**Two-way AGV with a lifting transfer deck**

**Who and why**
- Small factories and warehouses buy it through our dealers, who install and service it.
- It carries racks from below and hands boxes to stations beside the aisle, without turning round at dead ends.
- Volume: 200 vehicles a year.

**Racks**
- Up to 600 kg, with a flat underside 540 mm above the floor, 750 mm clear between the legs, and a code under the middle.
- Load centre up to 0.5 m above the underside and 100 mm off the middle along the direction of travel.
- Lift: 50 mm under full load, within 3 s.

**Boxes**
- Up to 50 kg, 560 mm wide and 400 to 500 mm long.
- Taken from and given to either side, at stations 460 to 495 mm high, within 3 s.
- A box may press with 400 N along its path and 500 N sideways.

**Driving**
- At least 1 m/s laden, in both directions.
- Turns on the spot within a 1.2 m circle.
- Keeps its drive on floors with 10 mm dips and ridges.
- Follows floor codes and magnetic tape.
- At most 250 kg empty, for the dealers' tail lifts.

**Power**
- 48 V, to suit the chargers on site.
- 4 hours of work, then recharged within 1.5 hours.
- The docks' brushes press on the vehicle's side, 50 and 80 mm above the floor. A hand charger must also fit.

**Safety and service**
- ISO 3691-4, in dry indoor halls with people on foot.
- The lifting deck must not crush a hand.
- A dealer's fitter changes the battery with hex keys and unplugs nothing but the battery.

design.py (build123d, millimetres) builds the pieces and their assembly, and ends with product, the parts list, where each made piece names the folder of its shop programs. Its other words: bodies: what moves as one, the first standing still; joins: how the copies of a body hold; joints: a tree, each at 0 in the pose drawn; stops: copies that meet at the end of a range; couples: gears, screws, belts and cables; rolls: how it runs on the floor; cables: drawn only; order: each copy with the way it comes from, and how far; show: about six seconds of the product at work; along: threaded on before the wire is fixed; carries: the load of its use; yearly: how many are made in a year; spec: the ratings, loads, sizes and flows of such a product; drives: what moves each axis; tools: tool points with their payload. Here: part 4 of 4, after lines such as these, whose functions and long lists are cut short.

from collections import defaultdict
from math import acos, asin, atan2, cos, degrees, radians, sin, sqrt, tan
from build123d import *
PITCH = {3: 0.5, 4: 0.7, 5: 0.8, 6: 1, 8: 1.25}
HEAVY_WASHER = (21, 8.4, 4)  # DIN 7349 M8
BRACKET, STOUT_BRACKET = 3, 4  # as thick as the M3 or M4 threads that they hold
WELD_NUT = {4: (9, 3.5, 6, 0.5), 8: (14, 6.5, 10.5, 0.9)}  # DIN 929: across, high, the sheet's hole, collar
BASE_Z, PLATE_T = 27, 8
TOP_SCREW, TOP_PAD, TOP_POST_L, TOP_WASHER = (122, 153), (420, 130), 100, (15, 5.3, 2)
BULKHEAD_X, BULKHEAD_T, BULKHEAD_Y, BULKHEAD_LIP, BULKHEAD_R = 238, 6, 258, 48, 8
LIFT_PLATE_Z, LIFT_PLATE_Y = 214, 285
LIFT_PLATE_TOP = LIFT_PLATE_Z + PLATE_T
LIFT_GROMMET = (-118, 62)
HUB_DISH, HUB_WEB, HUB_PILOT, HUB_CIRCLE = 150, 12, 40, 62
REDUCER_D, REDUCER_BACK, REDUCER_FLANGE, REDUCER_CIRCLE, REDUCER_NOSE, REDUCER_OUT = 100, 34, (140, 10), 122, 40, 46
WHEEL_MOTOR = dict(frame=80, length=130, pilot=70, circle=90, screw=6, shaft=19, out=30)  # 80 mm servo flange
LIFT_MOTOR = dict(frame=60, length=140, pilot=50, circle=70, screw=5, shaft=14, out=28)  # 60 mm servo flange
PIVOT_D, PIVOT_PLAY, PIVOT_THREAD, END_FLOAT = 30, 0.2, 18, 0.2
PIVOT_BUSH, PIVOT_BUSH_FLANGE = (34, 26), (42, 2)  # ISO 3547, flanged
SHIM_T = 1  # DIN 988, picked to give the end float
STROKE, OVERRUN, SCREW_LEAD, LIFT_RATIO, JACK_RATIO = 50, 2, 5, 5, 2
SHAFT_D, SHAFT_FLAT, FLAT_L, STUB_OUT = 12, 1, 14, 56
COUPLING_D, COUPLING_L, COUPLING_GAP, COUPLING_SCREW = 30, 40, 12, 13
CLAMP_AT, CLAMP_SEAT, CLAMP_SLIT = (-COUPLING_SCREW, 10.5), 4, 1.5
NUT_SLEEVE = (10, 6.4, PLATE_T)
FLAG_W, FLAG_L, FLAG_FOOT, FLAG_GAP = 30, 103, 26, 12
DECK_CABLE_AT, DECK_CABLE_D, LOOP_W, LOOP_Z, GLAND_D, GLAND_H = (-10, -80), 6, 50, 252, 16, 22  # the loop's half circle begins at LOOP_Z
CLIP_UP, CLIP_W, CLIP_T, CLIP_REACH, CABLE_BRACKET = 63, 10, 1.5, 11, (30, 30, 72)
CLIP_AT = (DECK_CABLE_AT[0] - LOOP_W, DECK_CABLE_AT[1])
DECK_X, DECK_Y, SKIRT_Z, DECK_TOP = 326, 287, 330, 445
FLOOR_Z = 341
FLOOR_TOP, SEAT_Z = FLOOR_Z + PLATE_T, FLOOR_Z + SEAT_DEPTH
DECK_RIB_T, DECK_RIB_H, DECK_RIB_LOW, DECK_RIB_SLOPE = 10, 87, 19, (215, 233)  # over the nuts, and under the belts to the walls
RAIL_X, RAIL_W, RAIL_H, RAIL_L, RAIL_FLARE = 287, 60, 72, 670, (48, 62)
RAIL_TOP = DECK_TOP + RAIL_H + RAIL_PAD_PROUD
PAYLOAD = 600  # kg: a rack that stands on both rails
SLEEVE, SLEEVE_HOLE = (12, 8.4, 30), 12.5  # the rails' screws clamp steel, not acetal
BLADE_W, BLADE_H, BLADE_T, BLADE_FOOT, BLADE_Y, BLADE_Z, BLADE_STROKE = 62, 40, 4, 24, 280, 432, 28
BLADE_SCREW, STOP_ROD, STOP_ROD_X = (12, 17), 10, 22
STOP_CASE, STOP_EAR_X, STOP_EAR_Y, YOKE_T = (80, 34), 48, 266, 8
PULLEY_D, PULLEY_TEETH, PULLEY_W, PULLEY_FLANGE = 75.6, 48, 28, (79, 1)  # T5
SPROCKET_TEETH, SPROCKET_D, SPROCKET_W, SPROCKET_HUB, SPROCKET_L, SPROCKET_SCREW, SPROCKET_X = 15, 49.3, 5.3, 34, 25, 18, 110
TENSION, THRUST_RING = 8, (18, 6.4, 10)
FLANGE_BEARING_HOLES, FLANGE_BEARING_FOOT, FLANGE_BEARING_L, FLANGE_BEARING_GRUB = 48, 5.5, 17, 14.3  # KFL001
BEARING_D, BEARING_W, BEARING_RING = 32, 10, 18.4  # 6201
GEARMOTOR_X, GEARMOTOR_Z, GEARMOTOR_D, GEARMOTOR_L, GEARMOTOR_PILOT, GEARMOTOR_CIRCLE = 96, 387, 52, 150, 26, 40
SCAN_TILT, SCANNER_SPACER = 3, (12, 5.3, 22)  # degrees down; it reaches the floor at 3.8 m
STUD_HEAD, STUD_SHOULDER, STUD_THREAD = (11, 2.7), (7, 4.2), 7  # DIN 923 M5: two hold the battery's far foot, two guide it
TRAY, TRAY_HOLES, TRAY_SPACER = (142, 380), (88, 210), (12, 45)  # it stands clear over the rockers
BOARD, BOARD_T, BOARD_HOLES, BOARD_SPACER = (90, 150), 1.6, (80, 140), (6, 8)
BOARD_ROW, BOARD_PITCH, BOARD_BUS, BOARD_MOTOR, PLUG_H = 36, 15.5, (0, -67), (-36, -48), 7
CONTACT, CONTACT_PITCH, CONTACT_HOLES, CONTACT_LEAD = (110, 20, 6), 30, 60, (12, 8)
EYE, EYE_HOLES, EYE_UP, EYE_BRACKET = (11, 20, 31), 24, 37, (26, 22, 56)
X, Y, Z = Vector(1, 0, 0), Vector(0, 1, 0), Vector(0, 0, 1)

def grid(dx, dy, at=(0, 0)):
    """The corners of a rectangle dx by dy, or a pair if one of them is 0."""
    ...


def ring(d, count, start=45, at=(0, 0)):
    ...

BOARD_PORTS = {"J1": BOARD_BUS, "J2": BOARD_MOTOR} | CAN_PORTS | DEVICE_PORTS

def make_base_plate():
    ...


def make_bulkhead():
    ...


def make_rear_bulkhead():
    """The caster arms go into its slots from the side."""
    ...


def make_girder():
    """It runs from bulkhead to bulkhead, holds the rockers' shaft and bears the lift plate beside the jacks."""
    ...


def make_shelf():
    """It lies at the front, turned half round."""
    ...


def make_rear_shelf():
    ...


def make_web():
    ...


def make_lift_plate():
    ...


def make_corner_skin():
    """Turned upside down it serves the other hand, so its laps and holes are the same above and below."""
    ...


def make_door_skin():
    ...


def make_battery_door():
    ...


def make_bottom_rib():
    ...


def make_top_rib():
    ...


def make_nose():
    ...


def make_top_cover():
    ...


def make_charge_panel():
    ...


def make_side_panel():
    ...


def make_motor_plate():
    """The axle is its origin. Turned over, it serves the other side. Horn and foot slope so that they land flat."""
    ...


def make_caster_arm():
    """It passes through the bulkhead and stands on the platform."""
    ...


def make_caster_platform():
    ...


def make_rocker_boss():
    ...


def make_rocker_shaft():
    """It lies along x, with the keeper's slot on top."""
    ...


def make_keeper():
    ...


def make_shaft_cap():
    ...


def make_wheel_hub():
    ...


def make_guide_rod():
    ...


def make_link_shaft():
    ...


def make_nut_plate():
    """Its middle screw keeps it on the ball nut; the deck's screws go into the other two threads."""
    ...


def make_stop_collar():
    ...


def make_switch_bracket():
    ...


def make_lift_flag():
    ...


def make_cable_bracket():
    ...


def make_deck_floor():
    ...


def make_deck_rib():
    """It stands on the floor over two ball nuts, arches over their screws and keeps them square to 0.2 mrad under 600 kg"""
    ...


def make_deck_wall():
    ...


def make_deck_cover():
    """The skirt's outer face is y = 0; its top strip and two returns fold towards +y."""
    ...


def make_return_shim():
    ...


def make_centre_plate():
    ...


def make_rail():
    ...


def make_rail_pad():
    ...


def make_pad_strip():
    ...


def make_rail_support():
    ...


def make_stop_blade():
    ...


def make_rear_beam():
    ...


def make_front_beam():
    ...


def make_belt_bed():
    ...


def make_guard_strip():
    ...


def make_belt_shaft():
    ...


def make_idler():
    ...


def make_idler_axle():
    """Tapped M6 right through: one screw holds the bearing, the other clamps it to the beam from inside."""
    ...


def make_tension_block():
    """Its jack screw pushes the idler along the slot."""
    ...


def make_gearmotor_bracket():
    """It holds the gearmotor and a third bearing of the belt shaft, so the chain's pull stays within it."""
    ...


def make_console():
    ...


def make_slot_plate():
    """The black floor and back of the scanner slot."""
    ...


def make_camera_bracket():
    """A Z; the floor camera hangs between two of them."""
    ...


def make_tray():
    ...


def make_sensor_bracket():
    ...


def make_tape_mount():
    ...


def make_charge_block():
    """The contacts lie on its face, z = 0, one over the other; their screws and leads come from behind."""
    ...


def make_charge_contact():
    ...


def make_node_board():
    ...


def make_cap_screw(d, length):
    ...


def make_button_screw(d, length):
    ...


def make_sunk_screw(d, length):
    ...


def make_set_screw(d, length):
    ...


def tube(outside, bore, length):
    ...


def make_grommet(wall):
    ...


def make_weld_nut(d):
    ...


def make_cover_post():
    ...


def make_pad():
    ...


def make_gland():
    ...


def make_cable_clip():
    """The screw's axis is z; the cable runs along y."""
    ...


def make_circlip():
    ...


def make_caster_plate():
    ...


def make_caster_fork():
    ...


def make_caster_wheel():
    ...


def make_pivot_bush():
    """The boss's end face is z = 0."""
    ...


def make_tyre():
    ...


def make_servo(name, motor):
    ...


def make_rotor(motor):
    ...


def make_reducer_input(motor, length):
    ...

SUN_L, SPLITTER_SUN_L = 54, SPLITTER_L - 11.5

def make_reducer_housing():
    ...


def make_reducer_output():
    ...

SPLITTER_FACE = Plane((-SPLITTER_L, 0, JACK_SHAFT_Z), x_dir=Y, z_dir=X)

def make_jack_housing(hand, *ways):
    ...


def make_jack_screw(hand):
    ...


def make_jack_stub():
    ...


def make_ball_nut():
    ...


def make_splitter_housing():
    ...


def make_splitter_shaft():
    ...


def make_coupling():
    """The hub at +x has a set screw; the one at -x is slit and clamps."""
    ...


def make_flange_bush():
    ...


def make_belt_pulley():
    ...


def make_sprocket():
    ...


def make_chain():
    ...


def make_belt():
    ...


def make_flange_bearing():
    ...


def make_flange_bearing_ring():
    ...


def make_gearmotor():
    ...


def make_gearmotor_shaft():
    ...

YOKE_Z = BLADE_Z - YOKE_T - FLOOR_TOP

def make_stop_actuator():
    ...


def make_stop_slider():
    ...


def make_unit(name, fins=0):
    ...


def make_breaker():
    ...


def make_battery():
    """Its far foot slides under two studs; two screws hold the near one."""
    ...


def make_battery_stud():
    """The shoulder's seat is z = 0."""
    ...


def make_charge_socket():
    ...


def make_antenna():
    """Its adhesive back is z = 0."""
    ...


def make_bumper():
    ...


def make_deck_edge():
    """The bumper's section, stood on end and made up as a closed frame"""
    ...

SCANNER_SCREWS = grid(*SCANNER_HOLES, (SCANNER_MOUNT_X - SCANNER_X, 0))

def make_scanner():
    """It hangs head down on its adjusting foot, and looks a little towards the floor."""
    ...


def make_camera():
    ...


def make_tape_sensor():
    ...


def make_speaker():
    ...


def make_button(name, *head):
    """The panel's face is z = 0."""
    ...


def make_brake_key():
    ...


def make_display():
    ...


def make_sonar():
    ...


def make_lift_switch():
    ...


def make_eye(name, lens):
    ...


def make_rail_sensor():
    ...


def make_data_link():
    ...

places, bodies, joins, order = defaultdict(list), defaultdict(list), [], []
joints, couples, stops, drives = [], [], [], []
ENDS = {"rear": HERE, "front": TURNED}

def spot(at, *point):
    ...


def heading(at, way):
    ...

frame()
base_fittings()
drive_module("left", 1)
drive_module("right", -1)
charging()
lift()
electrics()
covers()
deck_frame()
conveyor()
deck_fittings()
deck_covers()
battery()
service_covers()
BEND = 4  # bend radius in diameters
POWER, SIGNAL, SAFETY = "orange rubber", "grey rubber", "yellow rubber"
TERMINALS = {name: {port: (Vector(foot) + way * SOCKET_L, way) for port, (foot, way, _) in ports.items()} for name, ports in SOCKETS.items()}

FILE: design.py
TERMINALS["Node board"] = {port: (Vector(*at, BOARD_T + PLUG_H), Z) for port, at in BOARD_PORTS.items()}
TERMINALS["Charge contact"] = {"lug": (X * CONTACT_LEAD[0], -Z)}
CARRIER_OF = {copy: body for body, names in bodies.items() for copy in names}


def terminal(end):
    """The body, place and outward direction of "Copy-1 socket"."""
    copy, _, port = end.rpartition(" ")
    name, _, number = copy.rpartition("-")
    at, (point, way) = places[name][int(number) - 1], TERMINALS[name][port]
    return CARRIER_OF[copy], Vector(spot(at, *point)), Vector(heading(at, way))


def laid(body, corners, d):
    """Points and directions along straight runs with round corners."""
    through = []
    for a, b, c in zip(corners, corners[1:], corners[2:]):
        u, v = (b - a).normalized(), (c - b).normalized()
        through += [(body, b - u * BEND * d, u), (body, b + v * BEND * d, v)]
    return through


def slack(start):
    """The free loop from a moving part to the clip or grommet where its cable meets the frame."""
    body, point, way = terminal(start)
    if body == "deck":
        x, y = DECK_CABLE_AT
        clip, r = Vector(*CLIP_AT, LIFT_PLATE_TOP + CLIP_UP), BEND * DECK_CABLE_D
        hanging = [("deck", Vector(x, y, z), -Z) for z in (FLOOR_TOP + GLAND_H + 2, FLOOR_Z - 4, LOOP_Z)]
        # 196 mm hang between gland and clip, in a U that rolls on R25; the top of the stroke takes 192
        turn = [("frame", Vector(x - LOOP_W / 2, y, LOOP_Z - LOOP_W / 2), -X), ("frame", Vector(*CLIP_AT, LOOP_Z), Z)]
        return [*hanging, *turn, ("frame", clip - Z * 6, Z), ("frame", clip + Z * 6, Z), ("frame", clip + Vector(-r, 0, r + 6), -X)]
    side = 1 if point.Y > 0 else -1
    apart = 7 if start.endswith("power") else -7
    return [(body, point + way * 10, way), ("frame", Vector(side * LIFT_GROMMET[0], side * (LIFT_GROMMET[1] + apart), LIFT_PLATE_Z - 4), Z)]


def cable(start, end, d, finish, *runs):
    """From socket to socket by the corners of one run, or of two with a slack loop between them."""
    (first, a, u), (last, b, v) = terminal(start), terminal(end)
    loop = slack(start) if first != last else []
    ends = [a, *(point for _, point, _ in loop), b]
    through = [(first, a, u), *laid(first, [a, *map(Vector, runs[0]), ends[1]], d), *loop]
    if loop:
        through += laid(last, [ends[-2], *map(Vector, runs[1]), b], d)
    through.append((last, b, -v))
    kept = [p for p, q in zip(through, through[1:]) if p is through[0] or (p[1] - q[1]).length > 1] + through[-1:]
    return {"d": d, "finish": finish, "through": [[body, [round(c, 2) for c in point], [round(c, 3) for c in way]] for body, point, way in kept]}


cables = [
    cable("Battery-1 out", "Breaker-1 in", 9, POWER, [(-293, 270, 135), (-130, 270, 135), (-130, -185, 135), (-203, -185, 135), (-203, -265, 135)]),
    cable("Breaker-1 drives", "Contactor-1 in", 9, POWER, [(-153, -265, 175), (-250, -265, 175), (-250, -265, 250), (-318, -228, 250)]),
    cable("Contactor-1 out", "Bus block-1 in", 9, POWER, [(-268, -228, 310), (-268, 72, 310), (15, 72, 310)]),
    cable("Bus block-1 left", "Servo drive-1 supply", 7, POWER, [(55, 72, 310), (55, 180, 310), (-50, 180, 310), (-50, 242, 310)]),
    cable("Bus block-1 right", "Servo drive-2 supply", 7, POWER, [(75, 72, 300), (135, 72, 300), (135, -242, 300), (50, -242, 300)]),
    cable("Bus block-1 lift", "Servo drive-3 supply", 7, POWER, [(35, 72, 300), (35, -50, 300), (-190, -50, 300)]),
    cable("Wheel motor-1 power", "Servo drive-1 motor", 7, POWER, [], [(-118, 69, 300), (-118, 140, 300), (50, 140, 300), (50, 242, 300)]),
    cable("Wheel motor-1 encoder", "Servo drive-1 encoder", 5, SIGNAL, [], [(-118, 55, 320), (25, 55, 320), (25, 242, 320)]),
    cable("Wheel motor-2 power", "Servo drive-2 motor", 7, POWER, [], [(118, -69, 310), (118, -140, 310), (-50, -140, 310), (-50, -242, 310)]),
    cable("Wheel motor-2 encoder", "Servo drive-2 encoder", 5, SIGNAL, [], [(118, -55, 320), (-25, -55, 320), (-25, -242, 320)]),
    cable("Lift motor-1 power", "Servo drive-3 motor", 6, POWER, [(-9, 100, 254), (-9, 100, 320), (-140, 100, 320), (-140, 50, 320), (-190, 50, 320)]),
    cable("Lift motor-1 encoder", "Servo drive-3 encoder", 5, SIGNAL, [(-43, 65, 254), (-43, 65, 300), (-43, 25, 300), (-190, 25, 300)]),
    cable("Charge contact-1 lug", "Charge relay-1 plus", 5, "red rubber", [(-187, 240, 80), (-115, 240, 80), (-115, 240, 125), (-162.5, 240, 125), (-162.5, 196, 125)]),
    cable("Charge contact-2 lug", "Charge relay-1 minus", 5, "black rubber", [(-163, 240, 50), (-220, 240, 50), (-220, 240, 115), (-147.5, 240, 115), (-147.5, 196, 115)]),
    cable("Charge relay-1 out", "Battery-1 charge", 7, POWER, [(-117.5, 196, 165), (-117.5, 270, 165), (-293, 270, 165)]),
    cable("Charge socket-1 lead", "Battery-1 service", 7, POWER, [(221, -170, 43), (-115, -170, 43), (-115, -170, 105), (-115, 170, 105), (-115, 170, 195), (-115, 270, 195), (-293, 270, 195)]),
    cable("Breaker-1 controls", "Converter-1 in", 6, POWER, [(-178, -265, 165), (-270, -265, 165), (-270, -265, 300), (264, -265, 300), (264, -152, 300)]),
    cable("Converter-1 out", "Terminal strip-1 in", 6, POWER, [(364, -152, 255), (415, -152, 255), (415, -75, 255), (359, -75, 255)]),
    cable("Node board-3 J1", "Terminal strip-1 deck", 6, SIGNAL, [(-112, -80, 430), (-10, -80, 430)], [(-110, -80, 315), (-110, -25, 315), (269, -25, 315), (269, -75, 315)]),
    cable("Node board-1 J1", "Terminal strip-1 rear", 5, SIGNAL, [(305, -67, 145), (390, -67, 145), (390, -25, 145), (390, -25, 215), (299, -25, 215), (299, -75, 215)]),
    cable("Node board-2 J1", "Terminal strip-1 front", 5, SIGNAL, [(-305, 67, 100), (-395, 67, 100), (-395, -75, 100), (-395, -75, 230), (-395, -175, 230), (284, -175, 230), (284, -75, 230)]),
    cable("Terminal strip-1 controller", "Controller-1 supply", 3.5, SIGNAL, [(329, -75, 220), (329, 57, 220), (329, 57, 250), (264, 57, 250)]),
    cable("Terminal strip-1 bus", "Controller-1 bus", 3.5, SIGNAL, [(314, -75, 230), (350, -75, 230), (350, -5, 230), (289, -5, 230), (289, 57, 230)]),
    cable("Terminal strip-1 safety", "Safety controller-1 supply", 5, SAFETY, [(344, -75, 225), (344, 0, 225), (385, 0, 225), (385, 0, 280), (385, 126, 280), (339, 126, 280)]),
    cable("Safety controller-1 left", "Servo drive-1 safety", 5, SAFETY, [(264, 151, 310), (264, 200, 310), (0, 200, 310), (0, 242, 310)]),
    cable("Safety controller-1 right", "Servo drive-2 safety", 5, SAFETY, [(264, 126, 255), (264, 80, 255), (264, 80, 320), (310, 80, 320), (310, -195, 320), (0, -195, 320), (0, -242, 320)]),
    cable("Safety controller-1 lift", "Servo drive-3 safety", 5, SAFETY, [(289, 126, 290), (215, 126, 290), (215, 0, 290), (-190, 0, 290)]),
    cable("Safety controller-1 coil", "Contactor-1 coil", 3.5, SAFETY, [(289, 151, 285), (289, 85, 285), (289, 85, 315), (-293, 85, 315), (-293, -228, 315)]),
    cable("Safety controller-1 status", "Controller-1 safety", 3.5, SAFETY, [(314, 126, 250), (314, 57, 250)]),
    cable("Scanner-1 safety", "Safety controller-1 scanner1", 3.5, SAFETY, [(416, 60, 255), (416, 60, 285), (416, 126, 285), (416, 126, 250), (364, 126, 250)]),
    cable("Scanner-2 safety", "Safety controller-1 scanner2", 3.5, SAFETY, [(-416, -165, 255), (235, -165, 255), (235, 176, 255), (264, 176, 255)]),
    cable("Stop button-1 lead", "Safety controller-1 stop1", 3.5, SAFETY, [(400, -88, 143), (400, 151, 143), (400, 151, 250), (364, 151, 250)]),
    cable("Stop button-2 lead", "Safety controller-1 stop2", 3.5, SAFETY, [(-400, 88, 143), (-400, 176, 143), (-400, 176, 280), (289, 176, 280)]),
    cable("Bumper-1 lead", "Safety controller-1 bumper1", 3, SAFETY, [(460, 0, 30), (460, 0, 85), (405, 0, 85), (405, 75, 85), (405, 75, 245), (405, 176, 245), (364, 176, 245)]),
    cable("Bumper-2 lead", "Safety controller-1 bumper2", 3, SAFETY, [(-460, 0, 30), (-460, 0, 85), (-405, 0, 85), (-405, 45, 85), (-405, 45, 285), (-260, 45, 285), (-260, 45, 310), (339, 45, 310), (339, 176, 310)]),
    cable("Deck edge-1 lead", "Safety controller-1 edge", 3, SAFETY, [(312.5, 220, 197)]),
    cable("Push button-1 lead", "Safety controller-1 reset1", 3.5, SAFETY, [(400, 68, 143), (400, 68, 255), (400, 151, 255), (339, 151, 255)]),
    cable("Push button-2 lead", "Safety controller-1 reset2", 3.5, SAFETY, [(-400, -68, 143), (-400, -68, 290), (-225, -68, 290), (-225, 176, 290), (314, 176, 290)]),
    cable("Brake key-1 lead", "Safety controller-1 key", 3.5, SAFETY, [(400, 102, 143), (400, 102, 255), (314, 102, 255), (314, 151, 255)]),
    cable("Push button-3 lead", "Battery-1 switch", 3.5, SIGNAL, [(-390, -102, 143), (-390, -102, 295), (-220, -102, 295), (-220, 250, 295), (-220, 250, 255), (-293, 250, 255)]),
    cable("Controller-1 left", "Servo drive-1 control", 5, SIGNAL, [(264, -13, 320), (35, -13, 320), (35, 242, 320), (-25, 242, 320)]),
    cable("Controller-1 right", "Servo drive-2 control", 5, SIGNAL, [(289, -13, 310), (289, -200, 310), (25, -200, 310), (25, -242, 310)]),
    cable("Controller-1 lift", "Servo drive-3 control", 5, SIGNAL, [(314, -13, 310), (314, 30, 310), (-190, 30, 310), (-190, -25, 310)]),
    cable("Controller-1 camera", "Camera-1 lead", 5, SIGNAL, [(339, -13, 275), (339, -60, 275), (125, -60, 275), (125, -60, 125), (125, 0, 125)]),
    cable("Controller-1 radio", "Radio-1 data", 5, SIGNAL, [(339, 57, 285), (339, -181, 285), (-385, -181, 285), (-385, -181, 165), (-293, -181, 165)]),
    cable("Controller-1 speaker", "Speaker-1 lead", 3.5, SIGNAL, [(364, 57, 230), (364, 95, 230), (364, 95, 170), (220, 95, 170), (220, 95, 200), (220, -110, 200), (-150, -110, 200)]),
    cable("Controller-1 battery", "Battery-1 data", 3.5, SIGNAL, [(364, -13, 235), (364, -45, 235), (275, -45, 235), (275, 190, 235), (-190, 190, 235), (-190, 250, 235), (-293, 250, 235)]),
    cable("Scanner-1 bus", "Node board-1 J3", 3.5, SIGNAL, [(416, -60, 255), (365, -60, 255), (365, -60, 190), (395, -60, 190), (395, -60, 135), (395, -8, 135), (269, -8, 135)]),
    cable("Display-1 lead", "Node board-1 J4", 3.5, SIGNAL, [(400, -6, 143), (400, -6, 95), (400, 40, 95), (269, 40, 95), (269, 8, 95)]),
    cable("Tape sensor-1 lead", "Node board-1 J5", 3.5, SIGNAL, [(388, 30, 90), (388, 70, 90), (269, 70, 90), (269, 23, 90)]),
    cable("Sonar-1 lead", "Node board-1 J7", 3.5, SIGNAL, [(341, -150, 132), (341, -54, 132)]),
    cable("Sonar-2 lead", "Node board-1 J14", 3.5, SIGNAL, [(341, 150, 132), (341, 54, 132)]),
    cable("Scanner-2 bus", "Node board-2 J3", 3.5, SIGNAL, [(-416, 85, 255), (-416, 85, 285), (-375, 85, 285), (-375, 55, 285), (-405, 55, 285), (-405, 55, 75), (-405, 8, 75), (-269, 8, 75)]),
    cable("Display-2 lead", "Node board-2 J4", 3.5, SIGNAL, [(-405, 6, 143), (-405, -40, 143), (-405, -40, 75), (-405, -8, 75), (-269, -8, 75)]),
    cable("Tape sensor-2 lead", "Node board-2 J5", 3.5, SIGNAL, [(-388, -30, 95), (-388, -60, 95), (-269, -60, 95), (-269, -23, 95)]),
    cable("Sonar-3 lead", "Node board-2 J7", 3.5, SIGNAL, [(-390, 150, 132), (-390, 54, 132), (-390, 54, 95), (-341, 54, 95)]),
    cable("Sonar-4 lead", "Node board-2 J14", 3.5, SIGNAL, [(-390, -150, 132), (-390, -54, 132), (-390, -54, 100), (-341, -54, 100)]),
    cable("Charge relay-1 coil", "Node board-2 J10", 3.5, SIGNAL, [(-132.5, 196, 110), (-132.5, 150, 110), (-132.5, 150, 70), (-225, 150, 70), (-225, 40, 70), (-341, 40, 70), (-341, 8, 70)]),
    cable("Lift switch-1 lead", "Node board-2 J11", 3, SIGNAL, [(110, -82, 241), (110, -55, 241), (110, -55, 200), (-225, -55, 200), (-225, -55, 65), (-275, -55, 65), (-275, -8, 65), (-341, -8, 65)]),
    cable("Lift switch-2 lead", "Node board-2 J12", 3, SIGNAL, [(100, -82, 285), (100, -50, 285), (100, -50, 320), (-390, -50, 320), (-390, -50, 100), (-390, -23, 100), (-341, -23, 100)]),
    cable("Gearmotor-1 lead", "Node board-3 J2", 5, SIGNAL, [(-120, 158, 387), (-120, 110, 387), (-80, 110, 387), (-80, 110, 435), (-148, 110, 435), (-148, -61, 435)]),
    cable("Data link-1 lead", "Node board-3 J3", 3.5, SIGNAL, [(106, -135, 359), (-120, -135, 359), (-120, -135, 390), (-120, -21, 390), (-148, -21, 390)]),
    cable("Camera-2 lead", "Node board-3 J4", 3.5, SIGNAL, [(-50, 0, 374), (-50, 0, 430), (-50, -35, 430), (-148, -35, 430), (-148, -5, 430)]),
    cable("Data link-2 lead", "Node board-3 J6", 3.5, SIGNAL, [(-106, 180, 359), (-225, 180, 359), (-225, 180, 425), (-225, 26, 425), (-148, 26, 425)]),
    cable("Stop actuator-2 lead", "Node board-3 J7", 3.5, SIGNAL, [(0, -140, 369), (0, -140, 400), (0, -110, 400), (-76, -110, 400), (-76, -67, 400)]),
    cable("Gap sensor-1 lead", "Node board-3 J8", 3.5, SIGNAL, [(-74, -135, 378), (-40, -135, 378), (-40, -52, 378), (-40, -52, 410), (-76, -52, 410)]),
    cable("Rail sensor-1 lead", "Node board-3 J9", 3, SIGNAL, [(293.5, -14, 360), (293.5, -105, 360), (-40, -105, 360), (-40, -36, 360), (-40, -36, 385), (-76, -36, 385)]),
    cable("Rail sensor-2 lead", "Node board-3 J11", 3, SIGNAL, [(-293.5, 14, 360), (-293.5, 105, 360), (-76, 105, 360), (-76, 105, 430), (-76, -5, 430)]),
    cable("Load sensor-1 lead", "Node board-3 J12", 3.5, SIGNAL, [(-130, 110, 378), (-130, 110, 430), (-130, 10, 430), (-76, 10, 430)]),
    cable("Gap sensor-2 lead", "Node board-3 J13", 3.5, SIGNAL, [(74, 190, 378), (-115, 190, 378), (-115, 26, 378), (-115, 26, 410), (-76, 26, 410)]),
    cable("Stop actuator-1 lead", "Node board-3 J14", 3.5, SIGNAL, [(0, 185, 369), (-60, 185, 369), (-60, 185, 400), (-60, 110, 400), (-30, 110, 400), (-30, 41, 400), (-76, 41, 400)]),
    cable("Antenna-1 lead", "Radio-1 antenna", 3, "black rubber", [(-365, -193, 321.5), (-365, -193, 240), (-317, -193, 240)]),
]


# ---- What each piece is
CREAM, BLACK, STEEL, ALUMINIUM = "#e8e4d4 paint", "#17171a plastic", "zinc steel", "aluminium"
S235, DC01, AL6061, POM = "mild steel S235", "steel DC01", "aluminium 6061-T6", "acetal (POM)"
MADE = {
    (S235, CREAM): ["Base plate", "Bulkhead", "Shelf", "Web", "Lift plate", "Bottom rib", "Top rib", "Deck floor", "Deck wall", "Rear beam", "Front beam", "Rear bulkhead", "Rear shelf", "Girder"],
    ("structural steel S355", CREAM): ["Deck rib"],
    (S235, "black paint"): ["Motor plate", "Caster arm", "Caster platform", "Rocker boss"],
    (DC01, CREAM): ["Corner skin", "Door skin", "Battery door", "Charge panel", "Side panel", "Deck cover", "Centre plate"],
    (DC01, "black paint"): ["Console", "Slot plate"],
    ("ABS", CREAM): ["Nose", "Top cover"],
    (S235, STEEL): ["Stop collar", "Gearmotor bracket", "Keeper", "Shaft cap", "Nut plate", "Tension block"],
    (DC01, STEEL): ["Switch bracket", "Lift flag", "Cable bracket", "Camera bracket", "Tray", "Sensor bracket", "Pad strip"],
    ("steel C45", "blackened steel"): ["Link shaft", "Belt shaft", "Idler axle", "Rocker shaft"],
    ("hardened shaft steel", "steel"): ["Guide rod"],
    ("rubber NBR", "black rubber"): ["Rail pad"],
    ("aluminium 5052-H32", ALUMINIUM): ["Tape mount"],
    (AL6061, ALUMINIUM): ["Wheel hub", "Idler", "Belt bed", "Rail support"],
    ("stainless steel 304", "stainless steel"): ["Stop blade", "Return shim"],
    (POM, BLACK): ["Rail", "Guard strip", "Charge block"],
    ("copper", "nickel"): ["Charge contact"],
    ("FR4", "green"): ["Node board"],
}


def threads(d, points, start, end, plane=Plane.XY, male=False, pitch=None):
    ends = lambda x, y, z: list(plane.from_local_coords((x, y, z)))
    return [{"male": male, "d": d, "pitch": pitch or PITCH[d], "from": ends(x, y, start), "to": ends(x, y, end)} for x, y in points]


def bought(name, grams, finish, material="steel", **more):
    return {"bought": name, "grams": grams, "finish": finish, "material": material, **more}


CASTER = "twin-wheel swivel caster 75 x 2 x 25, crowned polyurethane, 350 kg"
REDUCER = "planetary reducer 25:1, flange output, 130 N m, paired taper roller bearings and lip seal"
SERVO_750 = "servo motor 48 V 750 W 3000 rpm with brake and encoder"
SERVO_400 = "servo motor 48 V 400 W 3000 rpm with brake and absolute encoder"
SPLITTER = "planetary reducer 5:1 with bevel splitter gearbox"
JACK = "ball screw jack 20 x 5 right-hand with 2:1 bevel gearbox, 5 kN, type A: bevel wheel under the pinions"
JACK_B = "ball screw jack 20 x 5 right-hand with 2:1 bevel gearbox, 5 kN, type B: bevel wheel over the pinions"
JACKS = {"": JACK, " B": JACK_B}
GEARMOTOR = "brushless motor 24 V 80 W with CAN driver and 40:1 gearhead, 75 rpm"
ACTUATOR = "lead screw actuator 24 V 10 W with two 10 mm guide rods, 28 mm stroke, with driver"
FLANGE_BEARING = "flange bearing unit KFL001"
ORIGIN, DARK = [(0, 0)], "#26282b paint"
BOUGHT = {
    "Caster plate": bought(CASTER, 700, STEEL),
    "Caster fork": bought(CASTER, 550, STEEL),
    "Caster wheel": bought(CASTER, 230, "#8a4a2a plastic", "polyurethane"),
    "Tyre": bought("press-on tyre 200 x 50 x 170, polyurethane on steel band", 1100, "#8a4a2a plastic", "polyurethane on steel"),
    "Reducer housing": bought(REDUCER, 3000, "blackened steel", threads=threads(6, ring(WHEEL_MOTOR["circle"], 4), -REDUCER_BACK, 16 - REDUCER_BACK)),
    "Reducer output": bought(REDUCER, 1600, "steel", threads=threads(8, ring(HUB_CIRCLE, 6, 0), REDUCER_OUT, REDUCER_OUT - 17)),
    "Reducer input": bought(REDUCER, 180, "steel"),
    "Wheel motor": bought(SERVO_750, 2400, DARK, "aluminium"),
    "Wheel rotor": bought(SERVO_750, 900, "steel"),
    "Pivot bush": bought("flanged wrapped bush ISO 3547 30 x 34 x 26, steel with PTFE", 48, "steel"),
    "Pivot shim": bought("shim ring DIN 988 30 x 42 x 1", 5, "steel"),
    "Splitter housing": bought(SPLITTER, 1700, ALUMINIUM, "aluminium", threads=threads(5, ring(LIFT_MOTOR["circle"], 4), 0, 16, SPLITTER_FACE)),
    "Splitter shaft": bought(SPLITTER, 220, "steel"),
    "Splitter input": bought(SPLITTER, 200, "steel"),
    "Lift motor": bought(SERVO_400, 1350, DARK, "aluminium"),
    "Lift rotor": bought(SERVO_400, 500, "steel"),
    **{f"{place} jack{kind}": bought(unit, 1000, "#3b5f8a paint", "aluminium") for kind, unit in JACKS.items() for place in ("Corner", "End")},
    **{name + kind: bought(unit, grams, "steel") for kind, unit in JACKS.items() for name, grams in (("Jack screw", 520), ("Jack stub", 58), ("Ball nut", 340))},
    "Coupling": bought(
        "jaw coupling 30 x 40, bores 12, one clamp hub and one set screw hub, 12 N m", 65, ALUMINIUM, "aluminium",
        threads=threads(5, [(COUPLING_SCREW, 0)], COUPLING_D / 2, SHAFT_D / 2) + threads(4, [CLAMP_AT], -CLAMP_SLIT / 2, -10),
    ),
    "Flange bush": bought("flanged tandem plain linear bearing 20 x 32 x 80, polymer liners", 110, ALUMINIUM, "aluminium"),
    "Belt pulley": bought("timing pulley T5, 48 teeth, bore 12", 320, ALUMINIUM, "aluminium", threads=threads(5, ORIGIN, PULLEY_D / 2 - 1.2, SHAFT_D / 2)),
    "Sprocket": bought("sprocket 06B-1, 15 teeth, bore 12", 170, "blackened steel", threads=threads(6, [(SPROCKET_SCREW, 0)], SPROCKET_HUB / 2, SHAFT_D / 2)),
    "Belt": bought("timing belt 25 T5 1140, antistatic, with nylon on the teeth", 70, "black rubber", "rubber"),
    "Chain": bought("roller chain 06B-1, 30 links with clip link", 120, "blackened steel"),
    "Circlip": bought("circlip DIN 472 32 x 1.2", 2, "blackened steel", "spring steel", flexible=True),
    "Flange bearing": bought(FLANGE_BEARING, 50, "zinc", "zinc"),
    "Flange bearing ring": bought(FLANGE_BEARING, 22, "steel", threads=threads(4, [(0, FLANGE_BEARING_GRUB)], 11, SHAFT_D / 2, Plane.XZ)),
    "Bearing outer ring": {"bought": "BEARING 6201"},
    "Bearing inner ring": {"bought": "BEARING 6201"},
    "Gearmotor": bought(GEARMOTOR, 1150, DARK, "aluminium", threads=threads(4, ring(GEARMOTOR_CIRCLE, 4), 0, -10)),
    "Gearmotor shaft": bought(GEARMOTOR, 110, "steel"),
    "Stop actuator": bought(ACTUATOR, 420, "black paint", "aluminium"),
    "Stop slider": bought(ACTUATOR, 140, "steel", threads=threads(4, grid(2 * BLADE_SCREW[0], 0, (0, BLADE_Y - BLADE_SCREW[1])), YOKE_Z + YOKE_T, YOKE_Z)),
    "Battery": bought("lithium iron phosphate battery 48 V 26 Ah with protection, fuses, thermistor, two charge inputs and remote on-off", 14000, "#2c4a7c paint"),
    "Servo drive": bought("servo drive 48 V 25 A, 60 A peak, with 24 V logic input, safe torque off, safe brake control and safe encoder output", 520, DARK, "aluminium"),
    "Controller": bought("vehicle computer 24 V 15 W with gyroscope, CAN and Ethernet", 1000, "#55595e paint", "aluminium"),
    "Converter": bought("DC converter 48 to 24 V 10 A with fuse", 520, ALUMINIUM, "aluminium"),
    "Safety controller": bought("safety controller 24 V 6 W, PL d, 10 ms, with speed monitoring and relay output", 550, "#e8c21a plastic", "PA6"),
    "Terminal strip": bought("fused terminal strip 24 V 10 A", 130, "grey plastic", "PA6"),
    "Bus block": bought("fused distribution block 48 V, three ways of 25 A", 200, "grey plastic", "PA6"),
    "Breaker": bought("DC circuit breaker and isolator 48 V 40 A, with a 6 A way", 240, BLACK, "PA6"),
    "Contactor": bought("safety contactor 48 V 100 A with precharge and mirror contact, coil 24 V", 380, BLACK, "PA6"),
    "Charge relay": bought("charge relay 48 V 50 A, coil 24 V", 260, BLACK, "PA6"),
    "Charge socket": bought("battery connector SB50, 48 V 50 A", 55, "#161c2a plastic", "PC"),
    "Radio": bought("WiFi client 24 V 3 W with RP-SMA antenna connector", 150, "#55595e paint", "aluminium"),
    "Antenna": bought("flat dipole antenna 2.4 and 5 GHz, self-adhesive, with coaxial lead and RP-SMA plug", 20, BLACK, "ABS"),
    "Scanner": bought("safety laser scanner 24 V 6 W, two safe outputs, switched field sets and CAN, with adjusting foot", 600, BLACK, "aluminium", threads=threads(5, SCANNER_SCREWS, 0, -10)),
    "Camera": bought("code reading camera 24 V 4 W, CAN, with ring light and hood", 260, "black paint", "aluminium"),
    "Tape sensor": bought("magnetic guide sensor 24 V 1 W, CAN", 140, BLACK, "ABS"),
    "Speaker": bought("speaker 8 ohm 5 W", 130, BLACK),
    "Bumper": bought("switching safety edge 10 x 9, self-adhesive, two chains of break contacts", 110, "black rubber", "rubber EPDM"),
    "Deck edge": bought("switching safety edge 10 x 9, self-adhesive, made up as a frame 634 x 566, two chains of break contacts", 250, "black rubber", "rubber EPDM"),
    "Stop button": bought("emergency stop button 22 mm, two break contacts", 45, "red plastic", "PA6", threads=threads(22, ORIGIN, 0, -14, male=True, pitch=1)),
    "Push button": bought("lit push button 22 mm 24 V", 25, "green plastic", "PA6", threads=threads(22, ORIGIN, 0, -14, male=True, pitch=1)),
    "Brake key": bought("key switch 22 mm 24 V, two make contacts", 45, BLACK, "PA6", threads=threads(22, ORIGIN, 0, -14, male=True, pitch=1)),
    "Button nut": bought("ring nut M22 x 1", 3, BLACK, "PA6", threads=threads(22, ORIGIN, 0, 6, pitch=1)),
    "Display": bought("panel display 2.4 inch 24 V 1 W, CAN", 90, BLACK, "ABS"),
    "Sonar": bought("ultrasonic sensor M18 24 V", 35, BLACK, "PBT", threads=threads(18, ORIGIN, 0, -20, male=True, pitch=1)),
    "Lift switch": bought("inductive proximity switch M8 24 V, range 4 mm", 15, "nickel", "brass", threads=threads(8, ORIGIN, 0, 2 - BRACKET - FLAG_GAP, male=True, pitch=1)),

    "Gap sensor": bought("photoelectric sensor 24 V, side view", 15, BLACK, "PBT"),
    "Load sensor": bought("photoelectric sensor 24 V, top view", 15, BLACK, "PBT"),
    "Rail sensor": bought("flat photoelectric sensor 24 V", 6, BLACK, "PBT"),
    "Data link": bought("optical data link 24 V 1 W, CAN", 60, "#b9b7a8 plastic", "PC"),
    "Bulkhead grommet": bought("grommet 40 x 32 for 6 mm", 9, "black rubber", "rubber EPDM"),
    "Rib grommet": bought("grommet 40 x 32 for 10 mm", 11, "black rubber", "rubber EPDM"),
    "Plate grommet": bought("grommet 40 x 32 for 8 mm", 10, "black rubber", "rubber EPDM"),
    "Board spacer": bought("spacer 6 x 3.2 x 8", 0.2, "white plastic", "PA6"),
    "Tray spacer": bought("spacer 12 x 5.3 x 45", 11, ALUMINIUM, "aluminium"),
    "Scanner spacer": bought("spacer 12 x 5.3 x 22", 5, ALUMINIUM, "aluminium"),
    "Nut sleeve": bought("spacer 10 x 6.4 x 8", 3, STEEL),
    "Battery stud": bought("shoulder screw DIN 923 M5 x 4", 4, STEEL, threads=threads(5, ORIGIN, 0, -STUD_THREAD, male=True)),
    "Cover post": bought("hexagon standoff M5 x 100, male and female", 66, STEEL, threads=threads(5, ORIGIN, 0, -7, male=True) + threads(5, ORIGIN, TOP_POST_L, TOP_POST_L - 12)),
    "Cover washer": bought("washer DIN 7349 M5", 2.5, STEEL),
    "Pad": bought("conical rubber buffer 25 x 28", 12, "black rubber", "rubber EPDM"),
    "Gland": bought("split cable gland M16 x 1.5 for 6 mm", 8, BLACK, "PA6", threads=threads(GLAND_D, ORIGIN, 0, -PLATE_T, male=True, pitch=1.5)),
    "Cable clip": bought("P-clip for 6 mm cable", 1, BLACK, "PA6"),
    **{f"Weld nut M{d}": bought(f"weld nut DIN 929 M{d}", grams, CREAM, threads=threads(d, ORIGIN, -WELD_NUT[d][3], WELD_NUT[d][1])) for d, grams in ((4, 1.5), (8, 6))},
    "Washer M5": {"bought": "ISO7089 M5"},
    "Washer M6": {"bought": "ISO7089 M6"},
    "Thrust ring": bought("spacer 18 x 6.4 x 10", 17, STEEL),
    "Rail sleeve": bought("spacer 12 x 8.4 x 30", 14, STEEL),
    "Heavy washer M8": bought("washer DIN 7349 M8", 9, STEEL),
    "Wide washer M6": bought("washer ISO 7093 M6", 3, STEEL),
}
STANDARDS = {"Cap": "ISO4762", "Button": "ISO7380", "Countersunk": "ISO10642", "Set": "ISO4026"}
pieces = {name: {"folder": name.lower().replace(" ", "_"), "material": material, "finish": finish} for (material, finish), names in MADE.items() for name in names}
pieces |= BOUGHT
pieces |= {name: {"bought": f"{STANDARDS[name.split()[0]]} {name.split()[-1]}"} for name in places if name.split()[0] in STANDARDS and name not in pieces}
for name in ("Button screw M8x80", "Countersunk screw M4x12"):
    pieces[name]["finish"] = "blackened steel"


def copies(name, piece):
    return [at * piece for at in places[name]]


if __name__ == "__main__":
    assembly = Compound(children=[
        *copies("Base plate", make_base_plate()),  # Base plate
        *copies("Bulkhead", make_bulkhead()),  # Bulkhead
        *copies("Web", make_web()),  # Web
        *copies("Shelf", make_shelf()),  # Shelf
        *copies("Girder", make_girder()),  # Girder
        *copies("Rear bulkhead", make_rear_bulkhead()),  # Rear bulkhead
        *copies("Rear shelf", make_rear_shelf()),  # Rear shelf
        *copies("Rocker shaft", make_rocker_shaft()),  # Rocker shaft
        *copies("Keeper", make_keeper()),  # Keeper
        *copies("Caster plate", make_caster_plate()),  # Caster plate
        *copies("Caster fork", make_caster_fork()),  # Caster fork
        *copies("Caster wheel", make_caster_wheel()),  # Caster wheel
        *copies("Bulkhead grommet", make_grommet(BULKHEAD_T)),  # Bulkhead grommet
        *copies("Tape sensor", make_tape_sensor()),  # Tape sensor
        *copies("Tape mount", make_tape_mount()),  # Tape mount
        *copies("Board spacer", tube(BOARD_SPACER[0], 3.2, BOARD_SPACER[1])),  # Board spacer
        *copies("Node board", make_node_board()),  # Node board
        *copies("Breaker", make_breaker()),  # Breaker
        *copies("Speaker", make_speaker()),  # Speaker
        *copies("Camera", make_camera()),  # Camera
        *copies("Camera bracket", make_camera_bracket()),  # Camera bracket
        *copies("Charge block", make_charge_block()),  # Charge block
        *copies("Charge contact", make_charge_contact()),  # Charge contact
        *copies("Charge socket", make_charge_socket()),  # Charge socket
        *copies("Washer M6", tube(12, 6.4, 1.6)),  # Washer M6
        *copies("Motor plate", make_motor_plate()),  # Motor plate
        *copies("Rocker boss", make_rocker_boss()),  # Rocker boss
        *copies("Caster arm", make_caster_arm()),  # Caster arm
        *copies("Caster platform", make_caster_platform()),  # Caster platform
        *copies("Pivot bush", make_pivot_bush()),  # Pivot bush
        *copies("Pivot shim", tube(PIVOT_BUSH_FLANGE[0], PIVOT_D, SHIM_T)),  # Pivot shim
        *copies("Shaft cap", make_shaft_cap()),  # Shaft cap
        *copies("Reducer housing", make_reducer_housing()),  # Reducer housing
        *copies("Reducer output", make_reducer_output()),  # Reducer output
        *copies("Reducer input", make_reducer_input(WHEEL_MOTOR, SUN_L)),  # Reducer input
        *copies("Wheel motor", make_servo("Wheel motor", WHEEL_MOTOR)),  # Wheel motor
        *copies("Wheel rotor", make_rotor(WHEEL_MOTOR)),  # Wheel rotor
        *copies("Wheel hub", make_wheel_hub()),  # Wheel hub
        *copies("Tyre", make_tyre()),  # Tyre
        *copies("Guide rod", make_guide_rod()),  # Guide rod
        *copies("Lift plate", make_lift_plate()),  # Lift plate
        *copies("Splitter housing", make_splitter_housing()),  # Splitter housing
        *copies("Splitter shaft", make_splitter_shaft()),  # Splitter shaft
        *copies("Splitter input", make_reducer_input(LIFT_MOTOR, SPLITTER_SUN_L)),  # Splitter input
        *copies("Lift motor", make_servo("Lift motor", LIFT_MOTOR)),  # Lift motor
        *copies("Lift rotor", make_rotor(LIFT_MOTOR)),  # Lift rotor
        *copies("Coupling", make_coupling()),  # Coupling
        *copies("Jack screw", make_jack_screw(1)),  # Jack screw
        *copies("Jack screw B", make_jack_screw(-1)),  # Jack screw B
        *copies("Corner jack", make_jack_housing(1, -X, -Y)),  # Corner jack
        *copies("Corner jack B", make_jack_housing(-1, -X, -Y)),  # Corner jack B
        *copies("Ball nut", make_ball_nut()),  # Ball nut
        *copies("Ball nut B", make_ball_nut()),  # Ball nut B
        *copies("Nut plate", make_nut_plate()),  # Nut plate
        *copies("Nut sleeve", tube(*NUT_SLEEVE)),  # Nut sleeve
        *copies("Jack stub", make_jack_stub()),  # Jack stub
        *copies("Jack stub B", make_jack_stub()),  # Jack stub B
        *copies("Link shaft", make_link_shaft()),  # Link shaft
        *copies("End jack", make_jack_housing(1, X)),  # End jack
        *copies("End jack B", make_jack_housing(-1, X)),  # End jack B
        *copies("Flange bush", make_flange_bush()),  # Flange bush
        *copies("Stop collar", make_stop_collar()),  # Stop collar
        *copies("Heavy washer M8", tube(*HEAVY_WASHER)),  # Heavy washer M8
        *copies("Plate grommet", make_grommet(PLATE_T)),  # Plate grommet
        *copies("Switch bracket", make_switch_bracket()),  # Switch bracket
        *copies("Lift switch", make_lift_switch()),  # Lift switch
        *copies("Cable bracket", make_cable_bracket()),  # Cable bracket
        *copies("Cable clip", make_cable_clip()),  # Cable clip
        *copies("Wide washer M6", tube(18, 6.4, 1.6)),  # Wide washer M6
        *copies("Servo drive", make_unit("Servo drive", fins=9)),  # Servo drive
        *copies("Bus block", make_unit("Bus block")),  # Bus block
        *copies("Contactor", make_unit("Contactor")),  # Contactor
        *copies("Charge relay", make_unit("Charge relay")),  # Charge relay
        *copies("Radio", make_unit("Radio")),  # Radio
        *copies("Antenna", make_antenna()),  # Antenna
        *copies("Console", make_console()),  # Console
        *copies("Stop button", make_button("Stop button", (20, 3, 29), (40, 29, 41))),  # Stop button
        *copies("Push button", make_button("Push button", (20, 3, 7))),  # Push button
        *copies("Brake key", make_brake_key()),  # Brake key
        *copies("Button nut", tube(28, 22, 6)),  # Button nut
        *copies("Display", make_display()),  # Display
        *copies("Sonar", make_sonar()),  # Sonar
        *copies("Slot plate", make_slot_plate()),  # Slot plate
        *copies("Tray spacer", tube(TRAY_SPACER[0], 5.3, TRAY_SPACER[1])),  # Tray spacer
        *copies("Tray", make_tray()),  # Tray
        *copies("Converter", make_unit("Converter", fins=9)),  # Converter
        *copies("Controller", make_unit("Controller", fins=9)),  # Controller
        *copies("Safety controller", make_unit("Safety controller")),  # Safety controller
        *copies("Terminal strip", make_unit("Terminal strip")),  # Terminal strip
        *copies("Battery", make_battery()),  # Battery
        *copies("Battery stud", make_battery_stud()),  # Battery stud
        *copies("Battery door", make_battery_door()),  # Battery door
        *copies("Bumper", make_bumper()),  # Bumper
        *copies("Bottom rib", make_bottom_rib()),  # Bottom rib
        *copies("Corner skin", make_corner_skin()),  # Corner skin
        *copies("Door skin", make_door_skin()),  # Door skin
        *copies("Weld nut M4", make_weld_nut(4)),  # Weld nut M4
        *copies("Top rib", make_top_rib()),  # Top rib
        *copies("Scanner", make_scanner()),  # Scanner
        *copies("Scanner spacer", tube(*SCANNER_SPACER)),  # Scanner spacer
        *copies("Cover post", make_cover_post()),  # Cover post
        *copies("Cover washer", tube(*TOP_WASHER)),  # Cover washer
        *copies("Top cover", make_top_cover()),  # Top cover
        *copies("Pad", make_pad()),  # Pad
        *copies("Deck edge", make_deck_edge()),  # Deck edge
        *copies("Deck floor", make_deck_floor()),  # Deck floor
        *copies("Deck rib", make_deck_rib()),  # Deck rib
        *copies("Deck wall", make_deck_wall()),  # Deck wall
        *copies("Weld nut M8", make_weld_nut(8)),  # Weld nut M8
        *copies("Lift flag", make_lift_flag()),  # Lift flag
        *copies("Rib grommet", make_grommet(DECK_RIB_T)),  # Rib grommet
        *copies("Gland", make_gland()),  # Gland
        *copies("Belt shaft", make_belt_shaft()),  # Belt shaft
        *copies("Sprocket", make_sprocket()),  # Sprocket
        *copies("Gearmotor bracket", make_gearmotor_bracket()),  # Gearmotor bracket
        *copies("Flange bearing", make_flange_bearing()),  # Flange bearing
        *copies("Flange bearing ring", make_flange_bearing_ring()),  # Flange bearing ring
        *copies("Washer M5", tube(10, 5.3, 1)),  # Washer M5
        *copies("Gearmotor", make_gearmotor()),  # Gearmotor
        *copies("Gearmotor shaft", make_gearmotor_shaft()),  # Gearmotor shaft
        *copies("Rear beam", make_rear_beam()),  # Rear beam
        *copies("Idler", make_idler()),  # Idler
        *copies("Bearing outer ring", tube(BEARING_D, BEARING_RING + 0.1, BEARING_W)),  # Bearing outer ring
        *copies("Bearing inner ring", tube(BEARING_RING, SHAFT_D, BEARING_W)),  # Bearing inner ring
        *copies("Circlip", make_circlip()),  # Circlip
        *copies("Idler axle", make_idler_axle()),  # Idler axle
        *copies("Thrust ring", tube(*THRUST_RING)),  # Thrust ring
        *copies("Tension block", make_tension_block()),  # Tension block
        *copies("Belt pulley", make_belt_pulley()),  # Belt pulley
        *copies("Front beam", make_front_beam()),  # Front beam
        *copies("Belt bed", make_belt_bed()),  # Belt bed
        *copies("Belt", make_belt()),  # Belt
        *copies("Chain", make_chain()),  # Chain
        *copies("Sensor bracket", make_sensor_bracket()),  # Sensor bracket
        *copies("Load sensor", make_eye("Load sensor", Z * EYE[2] / 2)),  # Load sensor
        *copies("Stop actuator", make_stop_actuator()),  # Stop actuator
        *copies("Stop slider", make_stop_slider()),  # Stop slider
        *copies("Stop blade", make_stop_blade()),  # Stop blade
        *copies("Gap sensor", make_eye("Gap sensor", -Y * EYE[1] / 2)),  # Gap sensor
        *copies("Data link", make_data_link()),  # Data link
        *copies("Deck cover", make_deck_cover()),  # Deck cover
        *copies("Return shim", make_return_shim()),  # Return shim
        *copies("Centre plate", make_centre_plate()),  # Centre plate
        *copies("Guard strip", make_guard_strip()),  # Guard strip
        *copies("Rail support", make_rail_support()),  # Rail support
        *copies("Rail sensor", make_rail_sensor()),  # Rail sensor
        *copies("Rail", make_rail()),  # Rail
        *copies("Rail sleeve", tube(*SLEEVE)),  # Rail sleeve
        *copies("Pad strip", make_pad_strip()),  # Pad strip
        *copies("Rail pad", make_rail_pad()),  # Rail pad
        *copies("Nose", make_nose()),  # Nose
        *copies("Charge panel", make_charge_panel()),  # Charge panel
        *copies("Side panel", make_side_panel()),  # Side panel
        *copies("Button screw M3x6", make_button_screw(3, 6)),  # Button screw M3x6
        *copies("Button screw M3x10", make_button_screw(3, 10)),  # Button screw M3x10
        *copies("Button screw M3x16", make_button_screw(3, 16)),  # Button screw M3x16
        *copies("Button screw M4x6", make_button_screw(4, 6)),  # Button screw M4x6
        *copies("Button screw M4x8", make_button_screw(4, 8)),  # Button screw M4x8
        *copies("Button screw M4x10", make_button_screw(4, 10)),  # Button screw M4x10
        *copies("Button screw M4x12", make_button_screw(4, 12)),  # Button screw M4x12
        *copies("Button screw M5x12", make_button_screw(5, 12)),  # Button screw M5x12
        *copies("Button screw M5x35", make_button_screw(5, 35)),  # Button screw M5x35
        *copies("Button screw M8x80", make_button_screw(8, 80)),  # Button screw M8x80
        *copies("Cap screw M3x16", make_cap_screw(3, 16)),  # Cap screw M3x16
        *copies("Cap screw M3x20", make_cap_screw(3, 20)),  # Cap screw M3x20
        *copies("Cap screw M3x25", make_cap_screw(3, 25)),  # Cap screw M3x25
        *copies("Cap screw M4x8", make_cap_screw(4, 8)),  # Cap screw M4x8
        *copies("Cap screw M4x10", make_cap_screw(4, 10)),  # Cap screw M4x10
        *copies("Cap screw M4x12", make_cap_screw(4, 12)),  # Cap screw M4x12
        *copies("Cap screw M4x16", make_cap_screw(4, 16)),  # Cap screw M4x16
        *copies("Cap screw M5x10", make_cap_screw(5, 10)),  # Cap screw M5x10
        *copies("Cap screw M5x12", make_cap_screw(5, 12)),  # Cap screw M5x12
        *copies("Cap screw M5x16", make_cap_screw(5, 16)),  # Cap screw M5x16
        *copies("Cap screw M5x20", make_cap_screw(5, 20)),  # Cap screw M5x20
        *copies("Cap screw M5x60", make_cap_screw(5, 60)),  # Cap screw M5x60
        *copies("Cap screw M6x8", make_cap_screw(6, 8)),  # Cap screw M6x8
        *copies("Cap screw M6x12", make_cap_screw(6, 12)),  # Cap screw M6x12
        *copies("Cap screw M6x16", make_cap_screw(6, 16)),  # Cap screw M6x16
        *copies("Cap screw M6x20", make_cap_screw(6, 20)),  # Cap screw M6x20
        *copies("Cap screw M6x25", make_cap_screw(6, 25)),  # Cap screw M6x25
        *copies("Cap screw M6x30", make_cap_screw(6, 30)),  # Cap screw M6x30
        *copies("Cap screw M6x70", make_cap_screw(6, 70)),  # Cap screw M6x70
        *copies("Cap screw M8x16", make_cap_screw(8, 16)),  # Cap screw M8x16
        *copies("Cap screw M8x20", make_cap_screw(8, 20)),  # Cap screw M8x20
        *copies("Cap screw M8x25", make_cap_screw(8, 25)),  # Cap screw M8x25
        *copies("Countersunk screw M4x12", make_sunk_screw(4, 12)),  # Countersunk screw M4x12
        *copies("Set screw M4x5", make_set_screw(4, 5)),  # Set screw M4x5
        *copies("Set screw M5x8", make_set_screw(5, 8)),  # Set screw M5x8
        *copies("Set screw M5x16", make_set_screw(5, 16)),  # Set screw M5x16
        *copies("Set screw M5x30", make_set_screw(5, 30)),  # Set screw M5x30
        *copies("Set screw M6x10", make_set_screw(6, 10)),  # Set screw M6x10
    ])

product = {
    "name": "Two-way hybrid navigation AGV with lifting transfer deck",
    "yearly": 200,
    "pieces": pieces,
    "bodies": bodies,
    "joins": joins,
    "joints": joints,
    "stops": stops,
    "couples": couples,
    "drives": drives,
    "tools": [  # the 600 kg rack bears half on each rail
        {"on": f"Rail pad-{k}", "at": spot(end, RAIL_X + RAIL_W / 2, 0, RAIL_TOP), "payload_kg": PAYLOAD / 2} for k, end in enumerate(ENDS.values(), 1)
    ],
    "carries": [{"on": ["Rail pad-1", "Rail pad-2"], "newtons": 5900}, {"on": ["Belt bed-1", "Belt bed-2"], "newtons": 490}],  # a rack, or a box on the belts
    "rolls": {  # straight travel only; it also steers and spins, by turning the two wheels at different speeds
        "along": [1, 0, 0],
        "wheels": [["left wheel", "Tyre-1"], ["right wheel", "Tyre-2"], *([f"caster wheel {k}", f"Caster wheel-{k}"] for k in range(1, len(places["Caster wheel"]) + 1))],
    },
    "cables": cables,
    "order": order,
    "show": [
        {"move": {"roll": 400}, "seconds": 1.5},
        {"move": {"lift": STROKE, "right stop": -BLADE_STROKE, "left stop": -BLADE_STROKE}, "seconds": 2.5},
        {"move": {"belt motor": 360}, "seconds": 1, "steady": True},
        {"move": {"right stop": 0, "left stop": 0, "lift": 0, "roll": 0}, "seconds": 2.5},
    ],
    "spec": {
        "grams": 202000,
        "size": [1008, 670, 518],
        "volts": 48,
        "run_hours": 4,
        "loads": [  # a 50 kg box against a stop blade, and against a rail
            {"on": "Stop blade-1", "newtons": 400, "way": [0, 1, 0], "at": [0, BLADE_Y - BLADE_T, BLADE_Z + 30]},
            {"on": "Rail-1", "newtons": 500, "way": [1, 0, 0], "at": [RAIL_X, 0, DECK_TOP + RAIL_H - 10]},
        ],
        "work": [{"drive": "lift", "by": "motor", "out": "lift", "travel": STROKE, "newtons": 5900, "rated": 10000}],
    },
}
